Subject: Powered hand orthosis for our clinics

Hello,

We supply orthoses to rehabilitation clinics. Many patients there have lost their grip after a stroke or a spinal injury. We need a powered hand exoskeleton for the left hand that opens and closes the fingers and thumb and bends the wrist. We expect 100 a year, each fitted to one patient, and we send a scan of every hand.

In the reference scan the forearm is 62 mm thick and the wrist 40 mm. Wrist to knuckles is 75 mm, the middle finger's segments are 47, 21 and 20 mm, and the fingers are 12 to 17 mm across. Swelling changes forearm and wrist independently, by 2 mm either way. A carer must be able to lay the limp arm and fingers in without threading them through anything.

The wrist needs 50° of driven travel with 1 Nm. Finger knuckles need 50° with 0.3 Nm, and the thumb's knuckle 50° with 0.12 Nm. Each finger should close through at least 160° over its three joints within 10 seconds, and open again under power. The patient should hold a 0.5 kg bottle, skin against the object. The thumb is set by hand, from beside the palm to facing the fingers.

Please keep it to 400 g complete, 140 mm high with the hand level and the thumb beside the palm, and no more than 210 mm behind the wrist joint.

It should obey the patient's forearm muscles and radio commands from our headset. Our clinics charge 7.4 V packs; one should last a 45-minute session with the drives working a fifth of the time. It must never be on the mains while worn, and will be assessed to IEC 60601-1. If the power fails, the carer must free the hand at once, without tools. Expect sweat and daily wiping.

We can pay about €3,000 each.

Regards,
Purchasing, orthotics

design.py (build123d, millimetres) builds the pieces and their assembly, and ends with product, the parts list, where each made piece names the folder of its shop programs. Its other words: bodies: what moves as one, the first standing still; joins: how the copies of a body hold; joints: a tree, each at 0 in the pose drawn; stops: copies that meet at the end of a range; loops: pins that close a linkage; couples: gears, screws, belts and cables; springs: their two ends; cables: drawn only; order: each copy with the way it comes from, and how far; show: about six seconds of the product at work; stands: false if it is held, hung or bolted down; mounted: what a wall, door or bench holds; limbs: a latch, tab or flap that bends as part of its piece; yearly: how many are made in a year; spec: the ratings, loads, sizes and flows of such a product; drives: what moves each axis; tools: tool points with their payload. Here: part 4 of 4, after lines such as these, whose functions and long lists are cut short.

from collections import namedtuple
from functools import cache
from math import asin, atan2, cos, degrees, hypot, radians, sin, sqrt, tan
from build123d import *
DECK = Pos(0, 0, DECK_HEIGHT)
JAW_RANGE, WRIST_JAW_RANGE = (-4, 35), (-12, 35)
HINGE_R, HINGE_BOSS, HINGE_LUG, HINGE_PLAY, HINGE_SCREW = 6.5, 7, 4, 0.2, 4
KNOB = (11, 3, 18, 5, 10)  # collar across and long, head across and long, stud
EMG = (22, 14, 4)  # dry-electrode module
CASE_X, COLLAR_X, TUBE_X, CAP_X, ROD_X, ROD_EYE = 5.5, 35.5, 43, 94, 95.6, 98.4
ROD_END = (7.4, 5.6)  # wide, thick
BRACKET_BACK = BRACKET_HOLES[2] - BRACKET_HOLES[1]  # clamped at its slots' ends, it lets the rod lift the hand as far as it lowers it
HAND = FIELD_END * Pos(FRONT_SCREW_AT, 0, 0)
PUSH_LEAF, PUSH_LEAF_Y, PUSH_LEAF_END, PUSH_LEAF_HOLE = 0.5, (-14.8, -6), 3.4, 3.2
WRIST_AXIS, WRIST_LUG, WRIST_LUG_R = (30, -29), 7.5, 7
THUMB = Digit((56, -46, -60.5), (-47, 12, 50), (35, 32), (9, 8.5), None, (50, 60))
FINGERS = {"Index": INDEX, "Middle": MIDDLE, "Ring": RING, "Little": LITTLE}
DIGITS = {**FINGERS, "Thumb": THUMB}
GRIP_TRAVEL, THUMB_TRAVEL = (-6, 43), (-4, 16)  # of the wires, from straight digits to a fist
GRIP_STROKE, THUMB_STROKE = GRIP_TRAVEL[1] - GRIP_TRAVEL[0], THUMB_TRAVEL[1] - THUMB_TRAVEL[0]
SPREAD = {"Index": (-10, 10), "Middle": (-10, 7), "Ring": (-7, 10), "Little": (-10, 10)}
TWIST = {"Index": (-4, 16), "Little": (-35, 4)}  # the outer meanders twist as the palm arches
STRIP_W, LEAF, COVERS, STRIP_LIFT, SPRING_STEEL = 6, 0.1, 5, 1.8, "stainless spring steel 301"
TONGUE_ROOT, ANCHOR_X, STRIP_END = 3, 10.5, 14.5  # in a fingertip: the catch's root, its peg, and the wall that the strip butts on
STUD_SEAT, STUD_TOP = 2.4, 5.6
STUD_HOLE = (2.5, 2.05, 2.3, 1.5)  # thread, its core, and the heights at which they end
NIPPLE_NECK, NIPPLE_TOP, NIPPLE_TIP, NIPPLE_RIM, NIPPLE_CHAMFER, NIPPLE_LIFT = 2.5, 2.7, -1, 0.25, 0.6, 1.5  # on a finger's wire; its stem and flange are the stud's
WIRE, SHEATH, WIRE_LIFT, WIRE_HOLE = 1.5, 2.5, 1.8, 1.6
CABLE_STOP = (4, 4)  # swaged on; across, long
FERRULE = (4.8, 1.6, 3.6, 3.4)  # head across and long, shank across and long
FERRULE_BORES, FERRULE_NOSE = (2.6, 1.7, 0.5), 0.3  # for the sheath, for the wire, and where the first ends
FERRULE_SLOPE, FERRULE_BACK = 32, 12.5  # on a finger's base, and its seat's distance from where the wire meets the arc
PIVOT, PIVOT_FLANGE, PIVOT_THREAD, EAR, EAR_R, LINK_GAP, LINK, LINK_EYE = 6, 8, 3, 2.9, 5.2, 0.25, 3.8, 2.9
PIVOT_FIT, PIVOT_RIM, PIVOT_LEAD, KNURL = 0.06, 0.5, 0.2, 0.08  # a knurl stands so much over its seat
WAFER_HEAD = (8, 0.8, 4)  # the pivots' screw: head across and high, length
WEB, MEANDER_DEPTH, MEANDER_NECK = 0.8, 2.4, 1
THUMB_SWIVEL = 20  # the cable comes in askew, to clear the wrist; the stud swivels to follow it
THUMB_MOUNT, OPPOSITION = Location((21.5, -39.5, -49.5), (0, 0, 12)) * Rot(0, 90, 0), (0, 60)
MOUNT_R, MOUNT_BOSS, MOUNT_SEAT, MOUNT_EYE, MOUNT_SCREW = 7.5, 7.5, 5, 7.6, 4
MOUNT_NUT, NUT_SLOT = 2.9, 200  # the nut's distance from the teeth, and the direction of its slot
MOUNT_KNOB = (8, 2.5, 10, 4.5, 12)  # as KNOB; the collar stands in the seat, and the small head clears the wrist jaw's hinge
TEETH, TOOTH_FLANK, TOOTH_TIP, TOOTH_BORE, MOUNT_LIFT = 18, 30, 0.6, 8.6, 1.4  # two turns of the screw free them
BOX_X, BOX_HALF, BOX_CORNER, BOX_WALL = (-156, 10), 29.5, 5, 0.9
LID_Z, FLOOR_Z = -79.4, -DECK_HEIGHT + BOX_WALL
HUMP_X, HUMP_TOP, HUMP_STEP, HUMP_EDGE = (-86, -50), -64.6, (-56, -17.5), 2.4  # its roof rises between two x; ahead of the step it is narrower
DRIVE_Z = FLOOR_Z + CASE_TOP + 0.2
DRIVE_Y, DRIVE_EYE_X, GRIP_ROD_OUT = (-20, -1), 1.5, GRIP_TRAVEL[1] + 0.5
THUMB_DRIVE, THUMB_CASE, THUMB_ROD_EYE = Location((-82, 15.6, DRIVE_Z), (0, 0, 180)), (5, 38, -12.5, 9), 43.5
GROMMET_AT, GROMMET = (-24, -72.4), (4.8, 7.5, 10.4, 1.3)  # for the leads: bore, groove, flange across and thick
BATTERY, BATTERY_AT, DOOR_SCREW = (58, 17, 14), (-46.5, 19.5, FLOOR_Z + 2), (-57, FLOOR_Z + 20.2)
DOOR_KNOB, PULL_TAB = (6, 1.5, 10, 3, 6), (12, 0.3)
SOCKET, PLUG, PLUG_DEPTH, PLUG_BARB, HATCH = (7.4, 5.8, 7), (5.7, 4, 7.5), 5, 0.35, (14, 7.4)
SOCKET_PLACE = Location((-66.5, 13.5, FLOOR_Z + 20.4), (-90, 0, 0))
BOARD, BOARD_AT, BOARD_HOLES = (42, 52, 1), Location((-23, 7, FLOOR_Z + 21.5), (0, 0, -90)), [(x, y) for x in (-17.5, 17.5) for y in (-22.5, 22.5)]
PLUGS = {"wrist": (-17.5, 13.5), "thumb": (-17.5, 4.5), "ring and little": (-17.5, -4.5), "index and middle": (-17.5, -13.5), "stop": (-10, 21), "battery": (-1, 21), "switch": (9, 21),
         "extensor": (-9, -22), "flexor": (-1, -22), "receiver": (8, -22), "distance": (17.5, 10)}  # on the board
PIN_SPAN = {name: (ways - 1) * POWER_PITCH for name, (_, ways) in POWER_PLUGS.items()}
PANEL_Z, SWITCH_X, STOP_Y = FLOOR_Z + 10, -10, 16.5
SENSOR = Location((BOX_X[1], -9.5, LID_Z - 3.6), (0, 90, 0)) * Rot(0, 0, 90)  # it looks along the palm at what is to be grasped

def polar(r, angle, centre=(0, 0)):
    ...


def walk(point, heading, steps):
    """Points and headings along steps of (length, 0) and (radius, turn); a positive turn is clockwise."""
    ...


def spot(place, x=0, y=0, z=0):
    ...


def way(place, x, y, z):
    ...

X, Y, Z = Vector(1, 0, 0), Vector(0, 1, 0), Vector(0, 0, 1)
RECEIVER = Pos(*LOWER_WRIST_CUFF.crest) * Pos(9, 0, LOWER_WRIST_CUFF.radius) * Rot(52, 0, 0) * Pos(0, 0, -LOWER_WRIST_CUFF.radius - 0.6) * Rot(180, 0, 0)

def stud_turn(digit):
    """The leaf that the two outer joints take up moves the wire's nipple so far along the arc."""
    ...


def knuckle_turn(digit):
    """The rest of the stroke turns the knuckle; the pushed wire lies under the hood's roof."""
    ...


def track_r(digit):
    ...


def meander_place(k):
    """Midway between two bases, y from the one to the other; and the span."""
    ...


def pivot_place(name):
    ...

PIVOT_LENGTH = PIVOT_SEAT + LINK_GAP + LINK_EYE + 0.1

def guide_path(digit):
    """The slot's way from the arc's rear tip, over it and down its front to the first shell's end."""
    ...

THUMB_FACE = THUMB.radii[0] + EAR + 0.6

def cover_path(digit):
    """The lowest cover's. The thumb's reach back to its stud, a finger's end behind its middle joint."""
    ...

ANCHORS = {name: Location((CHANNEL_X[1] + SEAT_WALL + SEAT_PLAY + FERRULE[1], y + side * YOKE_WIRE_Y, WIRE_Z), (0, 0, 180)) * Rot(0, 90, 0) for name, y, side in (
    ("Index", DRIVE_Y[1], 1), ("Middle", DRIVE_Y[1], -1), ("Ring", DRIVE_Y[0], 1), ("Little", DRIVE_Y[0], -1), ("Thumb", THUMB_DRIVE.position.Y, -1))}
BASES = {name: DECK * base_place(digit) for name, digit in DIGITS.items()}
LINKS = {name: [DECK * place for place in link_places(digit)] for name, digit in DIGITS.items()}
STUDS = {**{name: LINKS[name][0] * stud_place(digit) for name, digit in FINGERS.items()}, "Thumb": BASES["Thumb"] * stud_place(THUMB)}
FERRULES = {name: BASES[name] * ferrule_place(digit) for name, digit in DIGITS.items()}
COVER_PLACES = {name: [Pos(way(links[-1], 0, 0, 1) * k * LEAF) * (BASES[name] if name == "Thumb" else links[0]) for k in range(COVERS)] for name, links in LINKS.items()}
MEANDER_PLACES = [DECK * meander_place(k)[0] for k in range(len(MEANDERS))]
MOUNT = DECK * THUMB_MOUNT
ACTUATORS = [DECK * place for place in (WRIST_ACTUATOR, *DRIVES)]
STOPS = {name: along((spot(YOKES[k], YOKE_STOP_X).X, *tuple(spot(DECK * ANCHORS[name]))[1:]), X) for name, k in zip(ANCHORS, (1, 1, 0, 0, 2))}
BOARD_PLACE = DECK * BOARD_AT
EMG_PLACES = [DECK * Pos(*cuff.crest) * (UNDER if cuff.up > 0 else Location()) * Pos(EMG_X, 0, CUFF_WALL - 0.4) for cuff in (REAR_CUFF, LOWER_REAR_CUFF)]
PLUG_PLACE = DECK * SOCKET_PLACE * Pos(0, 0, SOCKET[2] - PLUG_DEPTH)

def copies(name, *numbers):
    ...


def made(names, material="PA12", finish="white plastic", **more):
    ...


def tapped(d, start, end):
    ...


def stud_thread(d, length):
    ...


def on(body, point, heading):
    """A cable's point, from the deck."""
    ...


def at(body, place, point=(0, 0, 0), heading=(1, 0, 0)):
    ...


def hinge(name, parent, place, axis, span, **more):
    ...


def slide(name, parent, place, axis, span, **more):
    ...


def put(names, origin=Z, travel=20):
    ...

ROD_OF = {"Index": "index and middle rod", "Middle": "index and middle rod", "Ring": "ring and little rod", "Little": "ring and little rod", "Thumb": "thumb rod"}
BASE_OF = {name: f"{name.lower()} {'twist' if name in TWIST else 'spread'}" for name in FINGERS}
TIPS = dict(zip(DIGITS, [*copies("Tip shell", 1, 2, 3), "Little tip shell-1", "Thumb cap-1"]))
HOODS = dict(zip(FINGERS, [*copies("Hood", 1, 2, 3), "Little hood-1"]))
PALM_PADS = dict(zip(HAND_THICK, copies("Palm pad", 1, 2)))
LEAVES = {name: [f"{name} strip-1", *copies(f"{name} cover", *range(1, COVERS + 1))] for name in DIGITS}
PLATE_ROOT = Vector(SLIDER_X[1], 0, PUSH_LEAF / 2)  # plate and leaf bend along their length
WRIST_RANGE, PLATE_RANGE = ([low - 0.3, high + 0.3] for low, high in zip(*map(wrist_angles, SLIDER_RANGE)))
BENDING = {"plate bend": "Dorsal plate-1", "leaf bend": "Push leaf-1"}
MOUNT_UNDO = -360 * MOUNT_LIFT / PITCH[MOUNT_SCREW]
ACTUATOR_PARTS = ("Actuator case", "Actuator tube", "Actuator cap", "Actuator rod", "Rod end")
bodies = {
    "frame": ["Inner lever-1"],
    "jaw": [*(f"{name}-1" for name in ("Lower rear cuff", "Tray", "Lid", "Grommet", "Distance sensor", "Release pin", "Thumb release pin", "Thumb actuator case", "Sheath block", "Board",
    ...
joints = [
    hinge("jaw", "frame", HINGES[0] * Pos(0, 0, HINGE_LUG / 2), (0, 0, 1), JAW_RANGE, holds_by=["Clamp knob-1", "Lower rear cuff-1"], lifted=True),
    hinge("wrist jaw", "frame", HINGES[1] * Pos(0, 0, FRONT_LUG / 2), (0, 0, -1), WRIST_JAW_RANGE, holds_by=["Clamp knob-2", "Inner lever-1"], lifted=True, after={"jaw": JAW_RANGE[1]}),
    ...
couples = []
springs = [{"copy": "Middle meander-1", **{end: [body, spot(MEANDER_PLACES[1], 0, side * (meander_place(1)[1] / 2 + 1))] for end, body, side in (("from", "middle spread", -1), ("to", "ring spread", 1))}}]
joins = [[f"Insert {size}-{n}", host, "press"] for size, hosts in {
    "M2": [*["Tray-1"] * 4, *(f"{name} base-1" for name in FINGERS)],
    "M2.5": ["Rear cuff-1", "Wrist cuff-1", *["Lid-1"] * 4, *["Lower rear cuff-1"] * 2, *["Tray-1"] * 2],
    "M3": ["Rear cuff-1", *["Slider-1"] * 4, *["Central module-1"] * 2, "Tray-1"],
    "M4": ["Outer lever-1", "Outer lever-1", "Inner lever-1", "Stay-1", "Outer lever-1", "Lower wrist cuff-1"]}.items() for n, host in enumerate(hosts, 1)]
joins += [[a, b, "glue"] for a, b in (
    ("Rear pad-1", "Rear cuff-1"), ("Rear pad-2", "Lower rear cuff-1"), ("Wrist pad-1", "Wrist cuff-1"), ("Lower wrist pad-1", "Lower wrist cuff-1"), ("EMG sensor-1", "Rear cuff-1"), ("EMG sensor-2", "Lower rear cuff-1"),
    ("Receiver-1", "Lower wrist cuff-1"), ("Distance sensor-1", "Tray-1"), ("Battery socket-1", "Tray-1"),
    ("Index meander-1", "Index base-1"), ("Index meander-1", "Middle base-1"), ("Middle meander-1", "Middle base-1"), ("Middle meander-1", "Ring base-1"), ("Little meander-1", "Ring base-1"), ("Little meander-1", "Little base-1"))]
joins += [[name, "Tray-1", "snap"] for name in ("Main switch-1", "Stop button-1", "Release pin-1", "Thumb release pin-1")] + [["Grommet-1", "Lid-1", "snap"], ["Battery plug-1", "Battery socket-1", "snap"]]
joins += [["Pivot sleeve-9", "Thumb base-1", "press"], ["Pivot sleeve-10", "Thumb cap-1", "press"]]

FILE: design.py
def follow(joint, drive, ratio, span):
    """A joint that its wire or strip moves; its range is that of the joint before it, times the ratio."""
    joint["range"] = [ratio * end for end in span]
    joints.append(joint)
    couples.append({"follows": joint["name"], "drive": drive, "ratio": ratio, "cable": True})
    return joint["range"]


for n, (name, digit) in enumerate(FINGERS.items(), 1):
    low, links, pair = name.lower(), LINKS[name], (2 * n - 1, 2 * n)
    bodies[f"{low} spread"] = [f"{name} meander-1"] * (name != "Ring")
    bodies.setdefault(BASE_OF[name], []).extend([f"{name} base-1", f"Ferrule-{n}", HOODS[name], f"Hood screw-{n}", f"Washer M2-{n}", f"Insert M2-{n + 4}"])
    bodies[f"{low} knuckle"] = [f"{name} arc guide-1", *LEAVES[name], *copies("Sleeve", *pair), *copies("Guide screw", *pair), *copies("Nut M2", *pair), f"Pivot sleeve-{pair[0]}", f"Pivot screw-{pair[0]}"]
    bodies[f"{low} stud"] = [f"Nipple-{n}"]
    bodies[f"{low} middle joint"] = [f"{name} shell-1"]
    bodies[f"{low} end joint"] = [TIPS[name], f"Pivot sleeve-{pair[1]}", f"Pivot screw-{pair[1]}"]
    joins += [[f"Pivot sleeve-{pair[0]}", f"{name} arc guide-1", "press"], [f"Pivot sleeve-{pair[1]}", TIPS[name], "press"]]
    if name in TWIST:
        parent, k, inward = ("middle spread", 0, 1) if name == "Index" else ("ring spread", 2, -1)
        bodies[BASE_OF[name]].append(PALM_PADS[name])
        joins.append([PALM_PADS[name], f"{name} base-1", "glue"])
        # A meander bends and twists along its whole length
        first_leg = MEANDER_PLACES[k] * Pos(0, inward * (meander_place(k)[1] / 2 - MEANDER_NECK), 0)
        joints.append(hinge(f"{low} spread", parent, first_leg, (0, 0, 1), SPREAD[name], flexes=f"{name} meander-1"))
        joints.append(hinge(f"{low} twist", f"{low} spread", MEANDER_PLACES[k], (1, 0, 0), TWIST[name], flexes=f"{name} meander-1"))
    # A strip lets its three joints share the stroke as the object allows, until each is at its stop
    # The wire's nipple slides in its track and the guide on its rail: each is a hinge without a pin
    turn = stud_turn(digit)
    span = [turn / GRIP_STROKE * end for end in GRIP_TRAVEL]
    side = Pos(0, digit.radii[0] + EAR + LINK_GAP, 0)
    follow(hinge(f"{low} knuckle", BASE_OF[name], links[0], (0, 1, 0), None), f"{low} stud", knuckle_turn(digit) / turn, span)
    follow(hinge(f"{low} stud", f"{low} knuckle", links[0], (0, 1, 0), None), ROD_OF[name], turn / GRIP_STROKE, GRIP_TRAVEL)
    follow(hinge(f"{low} middle joint", f"{low} knuckle", links[1] * side, (0, 1, 0), None), f"{low} stud", digit.flexion[0] / turn, span)
    follow(hinge(f"{low} end joint", f"{low} middle joint", links[2] * side, (0, 1, 0), None), f"{low} stud", digit.flexion[1] / turn, span)

follow(slide("thumb stud", "opposition", STUDS["Thumb"] * Rot(0, 0, -THUMB_SWIVEL), (1, 0, 0), None), "thumb rod", 1, THUMB_TRAVEL)
follow(hinge("thumb knuckle", "opposition", LINKS["Thumb"][0] * Pos(0, -THUMB_FACE, 0), (0, 1, 0), None), "thumb stud", THUMB.flexion[0] / THUMB_STROKE, THUMB_TRAVEL)
follow(hinge("thumb end joint", "thumb knuckle", LINKS["Thumb"][1] * Pos(0, -THUMB_FACE, 0), (0, 1, 0), None), "thumb stud", THUMB.flexion[1] / THUMB_STROKE, THUMB_TRAVEL)
for n, (name, digit) in enumerate(DIGITS.items(), 1):
    # A strip's lowest leaf is hooked on its nipple or stud and in its fingertip. The leaves slide in their slot as they bend
    low, anchor = name.lower(), spot(LINKS[name][-1], ANCHOR_X, 0, digit.radii[-1] + STRIP_LIFT)
    x, z = cover_path(digit)[0]
    tails = [[f"{low} stud", STUDS[name].position], *([f"{low} {'stud' if digit is THUMB else 'knuckle'}", spot(place, x, 0, z)] for place in COVER_PLACES[name])]
    springs += [{"copy": copy, "from": tail, "to": [f"{low} end joint", anchor]} for copy, tail in zip(LEAVES[name], tails)]
    joins += [[f"Ferrule-{n}", f"{name} base-1", "snap"], [f"Ferrule-{n + 5}", "Sheath block-1", "snap"]]


# The sheaths' ways from the deck: out of the lid, up round the thumb side of the wrist, through the wrist cuff's tunnel, and under the plate
SHEATH_WAYS = {
    "Index": [(-72.5, 0.5, -82), (-58.5, -7.5, -78.5), (-47.5, -15.5, -73.5), (-37.5, -22.5, -67), (-28, -28, -59), (-20, -32, -49), (-12, -33.5, -35.5), (-6, -31.5, -28), (8.5, -21.5, -16), (23, -17, -12.5), (43, -15, -18.5), (56, -20.5, -20)],
    "Middle": [(-73, -8, -81.5), (-59, -14, -76.5), (-47.5, -20.5, -69), (-37.5, -26.5, -59.5), (-28, -30.5, -48), (-17.5, -31.5, -34.5), (-9, -29, -25), (2.5, -22, -16.5), (17.5, -16, -11.5), (34.5, -13.5, -11.5), (43.5, -12, -13), (63, -9.5, -15.5)],
    "Ring": [(-70.5, -17.5, -80), (-57.5, -21, -73.5), (-47, -25, -64.5), (-38, -28.5, -54), (-28, -31, -40.5), (-16.5, -29.5, -27), (-8.5, -26, -20.5), (5, -18, -13), (19, -13, -10), (33.5, -8, -8.5), (51, 1.5, -13), (65, 7, -14.5)],
    "Little": [(-72.5, -25, -80.5), (-58, -27, -72.5), (-46.5, -29.5, -61), (-38.5, -31.5, -50), (-30, -32, -36), (-21, -29, -24.5), (-7.5, -20, -14.5), (8.5, -14, -10.5), (24, -9, -8), (30, -6.5, -8.5), (36, -3, -10.5), (43, 3.5, -14.5), (55.5, 19, -20)],
    "Thumb": [(-71.5, 7, -82.5), (-52, -9, -79.5), (-41, -17.5, -72.5), (-22.5, -24, -54), (-8, -25, -48), (16.5, -27, -48.5)]}


def sheath_way(name):
    """From its ferrule in the drive box to its ferrule on the digit."""
    base, anchor = BASE_OF.get(name, "opposition"), DECK * ANCHORS[name]
    start, end = ([at(body, place, (0, 0, z), (0, 0, sign)) for z in (FERRULE_BORES[2], -FERRULE[3])[::-sign]] for body, place, sign in (("jaw", anchor, -1), (base, FERRULES[name], 1)))
    points = [start[1][1], *(spot(DECK, *point) for point in SHEATH_WAYS[name]), end[0][1]]
    return [*start, *(["wrist" if b.X > WRIST_AXIS[0] + 10 else "frame" if b.X > -25 else "jaw", b, ((b - a).normalized() + (c - b).normalized()).normalized()] for a, b, c in zip(points, points[1:], points[2:])), *end]


def wire_way(name):
    """A finger's runs on from its ferrule through the hood's groove."""
    lift, stud = WIRE_LIFT if name == "Thumb" else NIPPLE_LIFT, f"{name.lower()} stud"
    groove = [at(BASE_OF[name], BASES[name] * Rot(0, -FERRULE_SLOPE, 0), (0, 0, track_r(FINGERS[name]) + lift))] if name in FINGERS else []
    return [at(ROD_OF[name], STOPS[name], (0, 0, -CABLE_STOP[1] / 2), (0, 0, 1)), *sheath_way(name), *groove, *(at(stud, STUDS[name], (x, 0, lift)) for x in ((-1.2, 1.2) if groove else (-2, 2.5)))]


def strip_way(name):
    """The middle line of a strip. No cord lies there: the strip itself pushes and pulls the shells"""
    low = name.lower()
    if name == "Thumb":
        digit, first, names = THUMB, [], ("knuckle", "end joint")
        ends = zip(names, LINKS[name], digit.radii, (digit.lengths[0], ANCHOR_X))
    else:
        digit = FINGERS[name]
        first = [at(f"{low} knuckle", LINKS[name][0], (x, 0, z), (cos(radians(h)), 0, sin(radians(h)))) for (x, z), h in walk(*guide_path(digit))[2:]]
        ends = zip(("middle joint", "end joint"), LINKS[name][1:], digit.radii[1:], (digit.lengths[1], ANCHOR_X))
    return [at(f"{low} stud", STUDS[name], (1.5, 0, 0)), *first, *(at(f"{low} {body}", link, (x, 0, r + STRIP_LIFT)) for body, link, r, length in ends for x in (1, length - 1))]


def plug(name, heading, shift=0):
    """Over the board, and down into a signal plug."""
    end, heading = spot(BOARD_PLACE, *PLUGS[name], BOARD[2] + 4.5) + X * shift, Vector(heading).normalized()
    return [["jaw", end + (Z - heading) * 4.5, heading], ["jaw", end, -Z]]


def lead(d, finish, *points):
    return {"d": d, "finish": finish, "through": [p if isinstance(p, list) else on("jaw" if p[0][2] < -50 else "frame", *p) for p in points]}


def pair(finishes, socket, riser_y, starts, *points):
    """Two power leads from their terminals, under the board, up past its front edge, and down into the outer pins of a plug."""
    end, x, leads = spot(BOARD_AT, *PLUGS[socket], BOARD[2] + 9.8), BOX_X[1] - 3.7, []
    run = [*points, ((x - 4, riser_y, FLOOR_Z + 17.4), X), ((x, riser_y, FLOOR_Z + 21.6), Z), ((x, (riser_y + end.Y) / 2, end.Z), Z), (((x + end.X) / 2, end.Y, end.Z + 4.1), -X)]
    for finish, start, side in zip(finishes, starts, (1, -1)):
        leads.append(lead(1.3, finish, start, *((tuple(Vector(point) + Y * side * 1.25), heading) for point, heading in run), (tuple(end + Y * side * PIN_SPAN[socket] / 2), -Z)))
    return leads


def grommet_way(k):
    """Along the lid's edge, and in through the k-th of the eight places in the grommet."""
    (x, z), y = polar(1.7 * (k < 7), 360 / 7 * k, GROMMET_AT), HUMP_STEP[1]
    out = GROMMET_AT[0] - x
    return [((-62, -33 + out, z - 4), X), ((x - 10, -30 + out, z - 1.5), (1, 0.3, 0.15)), ((x, y - GROMMET[3] - 1, z), Y), ((x, y + BOX_WALL + GROMMET[3], z), Y)]


def wrist_lead(finish, k):
    s = 1.1 * (k - 2)
    return lead(1.05, finish, at("bracket", ACTUATORS[0], (4, -0.6 * s, 9), (-0.3, -0.3, 1)), on("bracket", (-130.5 - s, -11, 18.5), (-0.4, -1, 0)), on("bracket", (-131.5 - s, -22, 14), (0.1, -1, -0.6)),
                ((-130 - s, -31, 0), (0, -0.25, -1)), ((-133 - s, -33, -20), (0, 0, -1)), ((-124 - s, -35, -38 - s), (1, 0, -1)),
                ((-98, -34.5, -57 - s), (1, 0, -0.75)), *grommet_way(k + 2), *plug("wrist", (0.3, 1, 0), -0.9 * s))


def drive_lead(name, k):
    y, x = DRIVE_Y[k], BOX_X[1] - 2.4
    return lead(1.2, "black rubber", at("jaw", ACTUATORS[k + 1], (2.5, 0, 7), (-1, 0, 0)), ((x - 4, y, DRIVE_Z - 7), X), ((x, y, DRIVE_Z - 2.5), Z), ((x - 0.4, (-13, -5.5)[k], LID_Z - 1), (0, 0.3 - 0.3 * k, 1)),
                ((0, -7.5 + 1.5 * k, -74.5), -X), ((-14 - 4 * k, 3, -73), (-0.6, 1, 0.1)), *plug(name, (-0.4, 1, 0)))


RECEIVER_TAIL = [at("wrist jaw", DECK * RECEIVER, (-1, 0, 3.6), (-1, 0, 0.8)), on("wrist jaw", (2, 46, -48), (-1, 0.55, 0))]
SOCKET_PINS = [spot(SOCKET_PLACE, x) for x in (-1.25, 1.25)]

# Battery: 2S lithium polymer, 7.4 V, with protection and thermistor. Its plug is pulled at the door; it comes out by its ribbon, and is charged and balanced away from the wearer.
# Logic rail: battery, 3 A fuse, main switch, 3.3 V regulator, 0.1 A: controller, potentiometers, both EMG modules, distance sensor, receiver.
# Motor rail: after the main switch, through the latching stop button (3 A), 7.4 V, chopped to the motors' 6 V; 1.7 A with all four at their limits.
# Driver U2: wrist actuator (five single cores) and thumb actuator; driver U3: both finger actuators. Each lead carries its motor and its potentiometer.
# The controller reads each motor's current, and stops it at the force that is set for the wearer.
# The lead screws hold without power, so there are no brakes. The two red pins free the digits, and the two knobs free the arm, without power or tools.
# The receiver takes brain and eye commands from a headset; its aerial is the white wire. The dark red lead goes to a stick-on reference electrode at the elbow.
# The leads from the cuffs enter the box through the grommet, and a tie round them just inside it takes any pull.
# They and the actuators' leads have 50 mm of slack in the box, for plugging in and for the release. That slack, the tie and the plugs are left out, and a lead of several cores is drawn as one
cables = [
    *({"d": SHEATH, "finish": "white plastic", "through": sheath_way(name)} for name in DIGITS),
    *({"d": WIRE, "finish": "steel", "through": wire_way(name)} for name in DIGITS),
    *({"d": 0.3, "finish": "black rubber", "through": strip_way(name)} for name in DIGITS),
    *(wrist_lead(finish, k) for k, finish in enumerate(("black rubber", "#c0303a plastic", "white plastic", "#5a3d9a plastic", "#34418f plastic"))),
    drive_lead("ring and little", 0), drive_lead("index and middle", 1),
    lead(1.2, "black rubber", ((THUMB_DRIVE.position.X - THUMB_CASE[0], 24, DRIVE_Z + 6), (1, 0, 0.4)), ((-81, 22.5, -80.5), (0.6, -0.1, 1)), ((-72, 21, -76.5), (1, 0, 0.2)), ((-52, 20, -73), (1, 0, 0.3)), *plug("thumb", (1, 0.5, 0))),
    lead(1.2, "grey plastic", at("frame", EMG_PLACES[0], (-EMG[0] / 2, 0, 2.6), (-1, 0, 0)), ((-147, -8, -12), (0, -1, -0.4)), ((-143, -27, -24), (0.4, -0.6, -1)), ((-127, -36.3, -41), (1, 0, -0.8)), ((-98, -33.2, -59), (1, 0, -0.7)),
         *grommet_way(7), *plug("extensor", (-0.8, 1, 0))),
    lead(1.2, "grey plastic", at("jaw", EMG_PLACES[1], (-EMG[0] / 2, 0, 2.6), (-1, 0, 0)), ((-148, -7, -73.5), (0, -1, -0.3)), ((-139, -14, -77), X), ((-104, -14, -77), X), ((-88, -30, -76.8), (1, -0.6, 0)), *grommet_way(0),
         *plug("flexor", (-1, 0.9, 0))),
    lead(1.2, "#5a4fa8 plastic", *RECEIVER_TAIL, on("jaw", (-41, 58, -48), -X), ((-76, 49, -52), (-1, -0.7, -0.4)), ((-87.5, 26, -73), (0, -1, -0.3)),
         ((-87.5, -20, -75), -Y), ((-78, -34, -75), (1, -0.3, 0)), *grommet_way(1), *plug("receiver", (-1, 0.5, 0))),
    lead(2, "black rubber", *RECEIVER_TAIL),  # heat-shrink on that lead
    lead(0.7, "white plastic", at("wrist jaw", DECK * RECEIVER, (6.5, 0, 2), (1, 0, 0.6)), *(on("wrist jaw", *point) for point in (((28, 46, -47), (0.6, 1, 0)), ((36, 70, -48), (0.15, 1, 0)), ((38, 95, -48), Y)))),
    lead(1.2, "grey plastic", at("jaw", DECK * SENSOR, heading=-Z), at("jaw", DECK * SENSOR, (0, 0, -1.2), -Z), ((5, -10, -78.5), Z), ((0.5, -10.5, -73), (-1, 0, 0.3)), *plug("distance", -X)),
    lead(1.2, "#7a2a2e plastic", at("jaw", EMG_PLACES[1], (-EMG[0] / 2, 4, 2.6), (-1, 0, 0)), ((-149, 22, -71), (0.1, 1, 0)), ((-135, 52, -66), (0.7, 0.8, 0.1)), ((-118, 77, -64), (0.5, 0.9, 0))),
    *(lead(1.3, finish, at("jaw", PLUG_PLACE, (x, 0, PLUG[2]), Z), ((pin.X - 4.5 - x, 27, pin.Z + x - 0.4), -X), ((BATTERY_AT[0] - BATTERY[0] / 2 + 1.6, 24.5 + x, BATTERY_AT[2] + BATTERY[2]), (0, -0.3, -1)))
      for finish, x, pin in zip(("black rubber", "red plastic"), (-1.25, 1.25), SOCKET_PINS)),
    *pair(("red plastic", "black rubber"), "battery", 8.5, [(tuple(pin), -Y) for pin in SOCKET_PINS[::-1]], ((-60, 8.6, FLOOR_Z + 18.6), (1, 0, -0.1)), ((-40, 12, FLOOR_Z + 18), X), ((-8, 12, FLOOR_Z + 18), (1, -0.2, 0))),
    *pair(("red plastic", "red plastic"), "switch", 1.5, [((SWITCH_X + side, BOX_HALF - 14.5, PANEL_Z + 3 * side), -Y) for side in (1, -1)], ((-9.5, 10.5, FLOOR_Z + 15), (0.2, -0.4, 1)), ((-5, 4.5, FLOOR_Z + 19.6), (0.7, -0.7, 0))),
    *pair(("red plastic", "red plastic"), "stop", STOP_Y, [((BOX_X[1] - 11.5, STOP_Y + y, PANEL_Z + 1.2), Z) for y in (2, -2)]),
]


def finger_steps(name, n):
    """The groups that build one finger module."""
    pair, side, base, seat = (2 * n - 1, 2 * n), way(LINKS[name][0], 0, 1, 0), BASES[name], way(BASES[name], 0, 0, 1)
    onto_rail = {"at": base.position, "axis": side, "angle": -knuckle_turn(FINGERS[name]) - 21}
    return [
        {"group": f"{name} base", "steps": [
            put(f"{name} base-1"), put(f"Insert M2-{n + 4}", seat, 5), put(f"Ferrule-{n}", way(FERRULES[name], -1, 0, 0), 14), put(HOODS[name], seat, 15), put(f"Washer M2-{n}", seat, 4), put(f"Hood screw-{n}", seat, 8),
            *([put(PALM_PADS[name], way(base, 1, 0, 0.3), 20)] if name in PALM_PADS else [])]},
        {"group": name, "steps": [
            put(f"{name} arc guide-1"), *shell_steps(name, n, side),
            {**put(f"Nipple-{n}", way(STUDS[name], -1, 0, 1), 10), "turn": {**onto_rail, "angle": -32}}, {**put(f"@{name} base", way(base, -1, 0, -0.75), 30), "turn": onto_rail},
            put(copies("Sleeve", *pair), -side, 10), put(copies("Guide screw", *pair), -side, 12), put(copies("Nut M2", *pair), side, 5)]}]


def thumb_steps(n):
    side, up = way(LINKS["Thumb"][0], 0, -1, 0), way(STUDS["Thumb"], 0, 0, 1)
    return [
        {"group": "Thumb", "steps": [
            put("Thumb base-1"), put("Mount nut-1", way(MOUNT * Rot(0, 0, NUT_SLOT), 1, 0, 0), 13), put(f"Ferrule-{n}", way(FERRULES["Thumb"], -1, 0, 0), 8), *shell_steps("Thumb", n, side),
            {**put("Stud-1", up, 8), "turn": {"at": STUDS["Thumb"].position, "axis": up, "angle": 90 - THUMB_SWIVEL}}, put("Wire screw-1", up, 6)]}]


def shell_steps(name, n, side):
    """Each pivot's sleeve is pressed in from the shells' open side, once its two shells stand together."""
    steps = []
    for piece, link, k in zip((f"{name} shell-1", TIPS[name]), LINKS[name][-2:], (2 * n - 1, 2 * n)):
        steps += [put(piece, way(link, 1, 0, 0), 25), put(f"Pivot sleeve-{k}", -side, 7), put(f"Pivot screw-{k}", side, 6)]
    return [*steps, *({"put": [copy], "in_place": "threaded"} for copy in LEAVES[name])]


HAND_UP, MOUNT_AHEAD = way(HAND, 0, 0, 1), way(MOUNT, 0, 0, 1)
SPANS = [way(place, 0, 1, 0) for place in MEANDER_PLACES]
# Screws in moving pieces get threadlocker. Sheaths and leads are laid before the tray is screwed on.
# Each wire is threaded from its digit's end and cut to length with the digit straight; its stop is then swaged on
order = [
    *(step for n, name in enumerate(FINGERS, 1) for step in finger_steps(name, n)), *thumb_steps(5),
    {"group": "fingers", "steps": [put("@Middle"), put("Index meander-1", -SPANS[0], 6), put("@Index", -SPANS[0], 30), put("Middle meander-1", SPANS[1], 6), put("@Ring", SPANS[1], 30), put("Little meander-1", SPANS[2], 6), put("@Little", SPANS[2], 30)]},
    {"group": "stay", "steps": [put("Stay-1"), put("Insert M4-4", Y, 6), put("@Thumb", MOUNT_AHEAD, 25), put("Washer M4-1", -MOUNT_AHEAD, 6), put("Mount screw-1", -MOUNT_AHEAD, 16)]},
    {"group": "hand", "steps": [put("Central module-1"), put(copies("Insert M3", 6, 7), HAND_UP, 6), put("@stay", -X, 15), put("Stay screw-1", -Y, 14), put("Nut M2-9", Y, 4), put("@fingers", HAND_UP, 30)]},
    {"group": "wrist actuator", "steps": [put([f"{name}-1" for name in ACTUATOR_PARTS])]},
    {"group": "rear cuff", "steps": [put("Rear cuff-1"), put("Insert M2.5-1", -Y, 6), put("Insert M3-1", Z, 6), put("Bracket-1"), put("Bracket screw-1", -Z, 12), put(["Bracket nut-1", "Short bracket screw-1"], Z, 8),
                                     put("EMG sensor-1", -Z, 8), put("Rear pad-1", -Z)]},
    {"group": "slider", "steps": [put("Slider-1"), put(copies("Insert M3", 2, 3, 4, 5), Z, 6)]},
    {"group": "wrist cuff", "steps": [put("Wrist cuff-1"), put("Insert M2.5-2", -Y, 6), put("@slider", -X, 35), put("Wrist pad-1", -Z)]},
    {"group": "lower rear cuff", "steps": [put("Lower rear cuff-1"), put(copies("Insert M2.5", 7, 8), -Z, 6), put("EMG sensor-2", Z, 8), put("Rear pad-2")]},
    {"group": "lower wrist cuff", "steps": [put("Lower wrist cuff-1"), put("Insert M4-6", -X, 6), put("Receiver-1", way(RECEIVER, 0, 0, 1), 6), put("Lower wrist pad-1")]},
    {"group": "lid", "steps": [put("Lid-1"), put(copies("Insert M2.5", 3, 4, 5, 6), -Z, 6), put("Grommet-1", -Y, 6), put("@lower rear cuff"), put(copies("Lid screw", 1, 2), -Z)]},
    {"group": "tray", "steps": [
        put("Tray-1"), put([*copies("Insert M2.5", 9, 10), *copies("Insert M2", 1, 2, 3, 4), "Battery socket-1"], Z, 8), put("Insert M3-8", Y, 6), put("Stop button-1", X, 15), put("Main switch-1", Y, 16), put("Distance sensor-1", X, 6),
        *(put([f"{name}-{n}" for name in ACTUATOR_PARTS], Z, 28) for n in (2, 3)), put("Release pin-1", -Y, 42), put(["Thumb actuator case-1", "Thumb actuator rod-1"], Z, 25), put("Thumb release pin-1", Y, 26),
        put(copies("Yoke", 1, 2, 3)), put(copies("Yoke screw", 1, 2, 3)), put(copies("Cable stop", 1, 2, 3, 4, 5)), {"put": ["Sheath block-1"], "path": [[16, 0, 0], [0, 0, 20]]}, put(copies("Block screw", 1, 2)),
        put(copies("Ferrule", 6, 7, 8, 9, 10), Z, 8), put("Board-1"), put(copies("Screw M2", 1, 2, 3, 4))]},
    {"group": "inner lever", "steps": [put("Inner lever-1"), put("Insert M4-3", X, 6)]},
    put("Outer lever-1"), put("Insert M4-1", Y, 8), put(copies("Insert M4", 2, 5), -X, 6), put("@inner lever", Y, 25), put("Hub disc-1", Y, 10), put("Hub screw-1", Y, 20),
    put("@rear cuff", Y, 30), put("@wrist cuff", Y, 30), put(copies("Cuff screw", 1, 2), -Y, 14),
    put("@lower wrist cuff", X, 40), put("@lid", -Z, 50), put("Hinge bush-1", -X, 8), put("Hinge screw-1", -X, 12), put("Long bush-1", X, 14), put("Long hinge screw-1", X, 18), put(copies("Clamp knob", 1, 2), -X, 12),
    put("@hand", way(Rot(0, 30, 0), 1, 0, 0), 60), put("Long bush-2", -Y, 14), put("Long hinge screw-2", -Y, 18),
    put("Push leaf-1"), put("Dorsal plate-1"), put(copies("Slot spacer", 1, 2, 3, 4), Z, 6), put(copies("Plate screw", 1, 2, 3, 4), Z, 10), put(copies("Washer M3", 1, 2), HAND_UP, 6), put(copies("Plate screw", 5, 6), HAND_UP, 10),
    put("@wrist actuator", Z, 25), put("Cross bolt-1", -Y, 30), put("Cross bolt nut-1", Y, 10), put("Washer M2.5-1", -Z, 6), put("Rod screw-1", -Z, 12),
    put("@tray", -Z, 30), put(copies("Box screw", 1, 2, 3, 4), -Z, 25), put("Battery-1", Y, 22), put("Battery plug-1", Y, 16), put("Battery door-1", Y, 10), put("Door screw-1", Y, 10),
]

ACTUATOR = {"bought": "micro linear actuator 12 mm, 50 mm stroke, 210:1, 6 V 0.46 A, 80 N, 6.5 mm/s, with potentiometer"}
THUMB_ACTUATOR = {"bought": "micro linear actuator, 20 mm stroke, 100:1, 6 V 0.46 A, 50 N, 10 mm/s, with potentiometer"}
DARK = "blackened steel"
GRIP = {"index and middle rod": GRIP_TRAVEL[1], "ring and little rod": GRIP_TRAVEL[1], "thumb rod": THUMB_TRAVEL[1]}

product = {
    "name": "Hand rehabilitation exoskeleton",
    "yearly": 100,
    "pieces": {
        **made(["Inner lever", "Outer lever", "Rear cuff", "Wrist cuff", "Lower rear cuff", "Lower wrist cuff", "Bracket", "Slider", "Central module", "Tip shell", "Little tip shell", "Thumb cap", "Sheath block"]),
        **made([f"{name} {piece}" for name in DIGITS for piece in ("base", "shell")] + [f"{name} arc guide" for name in FINGERS]),
        **made(["Dorsal plate", "Index meander", "Middle meander", "Little meander"], flexible=True),
        **made(["Tray", "Lid", "Battery door"], finish="#2e2f33 plastic"),  # these, the stay and the hoods are sintered from black powder
        **made(["Stay", "Hood", "Little hood"], finish="black plastic"),
        **made(["Hub disc"], "resin", "#8d7868 plastic"),
        **made([f"{name} {piece}" for name in DIGITS for piece in ("strip", "cover")], SPRING_STEEL, DARK, flexible=True),
        **made(["Push leaf"], SPRING_STEEL, "stainless steel", flexible=True),
        **made(["Rear pad", "Wrist pad", "Lower wrist pad", "Palm pad"], "foam", "white foam"),
        **made(["Slot spacer", "Ferrule"], "aluminium 6061-T6", "black anodised aluminium"),
        **made(["Nipple"], "stainless steel 303", "stainless steel"),
        **made(["Stud"], "stainless steel 303", DARK, threads=tapped(2.5, [0, 0, STUD_TOP], [0, 0, STUD_HOLE[2]])),
        **made(["Yoke"], "stainless steel 304", "stainless steel"),
        **made(["Hinge bush", "Long bush", "Sleeve"], "aluminium 7075-T6", "aluminium"),

        **made(["Pivot sleeve"], "aluminium 7075-T6", "aluminium", threads=tapped(PIVOT_THREAD, [0, 0, PIVOT_LENGTH], [0, 0, -PIVOT_RIM])),
        **made(["Board"], "FR4", "green"),
        "Actuator case": {**ACTUATOR, "finish": "#26272b plastic", "grams": 22},
        "Actuator tube": {**ACTUATOR, "finish": "aluminium", "material": "aluminium", "grams": 10},
        "Actuator cap": {**ACTUATOR, "finish": "#26272b plastic", "grams": 0.2},
        "Actuator rod": {**ACTUATOR, "finish": "aluminium", "material": "aluminium", "grams": 5},
        # The rods' eyes are sold plain; the threaded brass bush that is set into each is drawn as part of it
        "Rod end": {**ACTUATOR, "finish": "#26272b plastic", "grams": 0.6, "threads": tapped(2.5, [ROD_EYE, 0, -ROD_END[1] / 2], [ROD_EYE, 0, ROD_END[1] / 2])},
        "Thumb actuator case": {**THUMB_ACTUATOR, "finish": "#26272b plastic", "grams": 13},
        "Thumb actuator rod": {**THUMB_ACTUATOR, "finish": "aluminium", "material": "aluminium", "grams": 2, "threads": tapped(2.5, [THUMB_ROD_EYE, 0, -ROD_END[1] / 2], [THUMB_ROD_EYE, 0, ROD_END[1] / 2])},
        "EMG sensor": {"bought": "dry-electrode EMG module, 3.3 V 2 mA, 10 to 500 Hz", "finish": "light grey plastic", "grams": 2.5},
        "Distance sensor": {"bought": "time-of-flight distance module, 3.3 V 20 mA, I2C", "finish": "black plastic", "grams": 0.3},
        "Receiver": {"bought": "radio receiver module, 3.3 V 15 mA, serial", "finish": "black plastic", "grams": 1},
        "Battery": {"bought": "lithium polymer pack 2S 7.4 V 450 mAh, with protection and thermistor, lead and pull ribbon", "finish": "#8a93a0 plastic", "grams": 27},
        "Battery plug": {"bought": "keyed crimp plug XH, 2-way, 3 A, on the pack's lead", "finish": "white plastic", "grams": 0.2},
        "Battery socket": {"bought": "keyed in-line socket XH, 2-way, 3 A", "finish": "white plastic", "grams": 0.3},
        "Cable stop": {"bought": "swage stop sleeve 4 x 4 for 1.5 mm cable", "finish": "stainless steel", "grams": 0.35},
        "Grommet": {"bought": "split grommet for a 7.5 mm hole, bore 4.8", "material": "rubber", "finish": "black rubber", "grams": 0.2},
        "Main switch": {"bought": "snap-in rocker switch 15 x 10, 3 A", "finish": "black plastic", "grams": 1.5},
        "Stop button": {"bought": "snap-in latching stop button 10 mm, normally closed, 3 A", "finish": "red plastic", "grams": 2},
        "Release pin": {"bought": "ball detent pull pin 4 x 36, stainless, red knob", "finish": "red plastic", "grams": 4.2},
        "Thumb release pin": {"bought": "ball detent pull pin 4 x 20, stainless, red knob", "finish": "red plastic", "grams": 2.6},
        "Clamp knob": {"bought": "fluted knob 18 with M4 x 10 stud", "finish": "black plastic", "grams": 2.8, "threads": stud_thread(HINGE_SCREW, KNOB[4])},
        "Door screw": {"bought": "thumb screw M3 x 6, plastic head 10", "finish": "black plastic", "grams": 0.7, "threads": stud_thread(3, DOOR_KNOB[4])},
        "Mount screw": {"bought": "thumb screw M4 x 12, plastic head 10 on a collar 8 x 2.5", "finish": "black plastic", "grams": 1.8, "threads": stud_thread(MOUNT_SCREW, MOUNT_KNOB[4])},
        "Pivot screw": {"bought": "wafer head screw M3 x 4, head 8 x 0.8", "finish": "stainless steel", "grams": 0.45, "threads": stud_thread(PIVOT_THREAD, WAFER_HEAD[2])},
        **{name: {"bought": size, "finish": "stainless steel"} for name, size in {
            "Cuff screw": "ISO4762 M2.5x8", "Bracket screw": "ISO10642 M3x8", "Short bracket screw": "ISO7380 M3x6", "Bracket nut": "ISO4032 M3", "Cross bolt": "ISO7380 M4x25", "Cross bolt nut": "ISO10511 M4",
            "Guide screw": "ISO4762 M2x10", "Nut M2": "ISO4035 M2", "Hinge screw": "ISO7380 M4x10"}.items()},
        **{name: {"bought": size} for name, size in {
            "Screw M2": "ISO4762 M2x5", "Box screw": "ISO7380 M2.5x8", "Lid screw": "ISO7380 M2.5x5",
            "Block screw": "ISO10642 M2.5x10", "Yoke screw": "ISO7380 M2.5x6", "Washer M2.5": "ISO7089 M2.5",
            "Insert M2": "INSERT M2x3", "Insert M2.5": "INSERT M2.5x4", "Insert M3": "INSERT M3x4", "Insert M4": "INSERT M4x4"}.items()},
        **{name: {"bought": size, "finish": DARK} for name, size in {
            "Hub screw": "ISO10642 M4x12", "Plate screw": "ISO7380 M3x6", "Washer M3": "ISO7089 M3", "Rod screw": "ISO7380 M2.5x10", "Wire screw": "ISO4026 M2.5x3", "Stay screw": "ISO4762 M2x12",
            "Hood screw": "ISO4762 M2x5", "Washer M2": "ISO7089 M2", "Long hinge screw": "ISO7380 M4x16", "Mount nut": "ISO4032 M4", "Washer M4": "ISO7089 M4"}.items()},
    },
    "bodies": bodies,
    "joins": joins,
    "joints": joints,
    "stops": [{"joint": f"{name.lower()} spread", "at": end, "between": [f"{name} base-1", "Central module-1"]} for name in ("Middle", "Ring") for end in SPREAD[name]]
    + [{"joint": joint, "at": end, "between": between} for joint, span, between in (
        ("jaw", JAW_RANGE, ["Lower rear cuff-1", "Clamp knob-1"]), ("wrist jaw", WRIST_JAW_RANGE, ["Inner lever-1", "Clamp knob-2"]), ("bracket", (-BRACKET_BACK, 0), ["Bracket-1", "Short bracket screw-1"]),
        ("opposition.turn", OPPOSITION, ["Thumb base-1", "Stay-1"])) for end in span],
    "limbs": [{"name": name, "of": copy, "box": [[PLATE_ROOT.X, -20, -10], [80, 20, 10]], "at": spot(DECK, *PLATE_ROOT), "axis": Y, "range": PLATE_RANGE} for name, copy in BENDING.items()],
    "loops": [{"between": ["wrist", name], "at": spot(DECK * pivot_place("Middle"), z=PUSH_LEAF / 2), "axis": HAND_UP} for name in BENDING],
    "couples": couples,
    "springs": springs,
    "drives": [  # rated: at a fifth of the time; peak: at the driver's current limit
        *({"joint": joint, "by": [f"Actuator tube-{n}", f"Actuator rod-{n}"], "rated": 45, "peak": 75, "speed": 6.5} for n, joint in enumerate(("wrist rod", "ring and little rod", "index and middle rod"), 1)),
        {"joint": "thumb rod", "by": ["Thumb actuator case-1", "Thumb actuator rod-1"], "rated": 20, "peak": 46, "speed": 10}],
    "tools": [{"on": "Middle arc guide-1", "at": spot(LINKS["Middle"][0], 10, 0, -38), "payload_kg": 0.5}],  # the middle of a grasped bottle, which all five digits share
    "cables": cables,
    "order": order,
    "show": [
        {"move": {"jaw": 25, "wrist jaw": 20, "mount screw": MOUNT_UNDO}, "seconds": 0.6},
        {"move": {"opposition.slide": MOUNT_LIFT}, "seconds": 0.1},
        {"move": {"jaw": 0, "wrist jaw": 0, "opposition.turn": 40, "bracket": -BRACKET_BACK}, "seconds": 0.8},
        {"move": {"opposition.slide": 0}, "seconds": 0.1},
        {"move": {"mount screw": 0}, "seconds": 0.2},
        {"move": {"wrist rod": 11}, "seconds": 1.7},
        {"move": {"wrist rod": -12, **{joint: 0.58 * end for joint, end in GRIP.items()}}, "seconds": 3.9},
        {"move": {"wrist rod": 0, **{joint: 0 for joint in GRIP}}, "seconds": 3.9}],
    "stands": False,
    "mounted": ["Rear cuff-1", "Wrist cuff-1", "Lower rear cuff-1", "Lower wrist cuff-1"],  # nothing is bolted down: the wearer's forearm holds them
    "spec": {"grams": 400, "volts": 7.4, "work": [
        {"drive": "wrist rod", "by": "motor", "out": "wrist", "travel": 50, "newtons": 1000, "rated": 45},
        {"drive": "index and middle rod", "by": "motor", "out": "middle knuckle", "travel": 50, "newtons": 300, "rated": 45},
        {"drive": "thumb rod", "by": "motor", "out": "thumb knuckle", "travel": 50, "newtons": 120, "rated": 20}]},
}
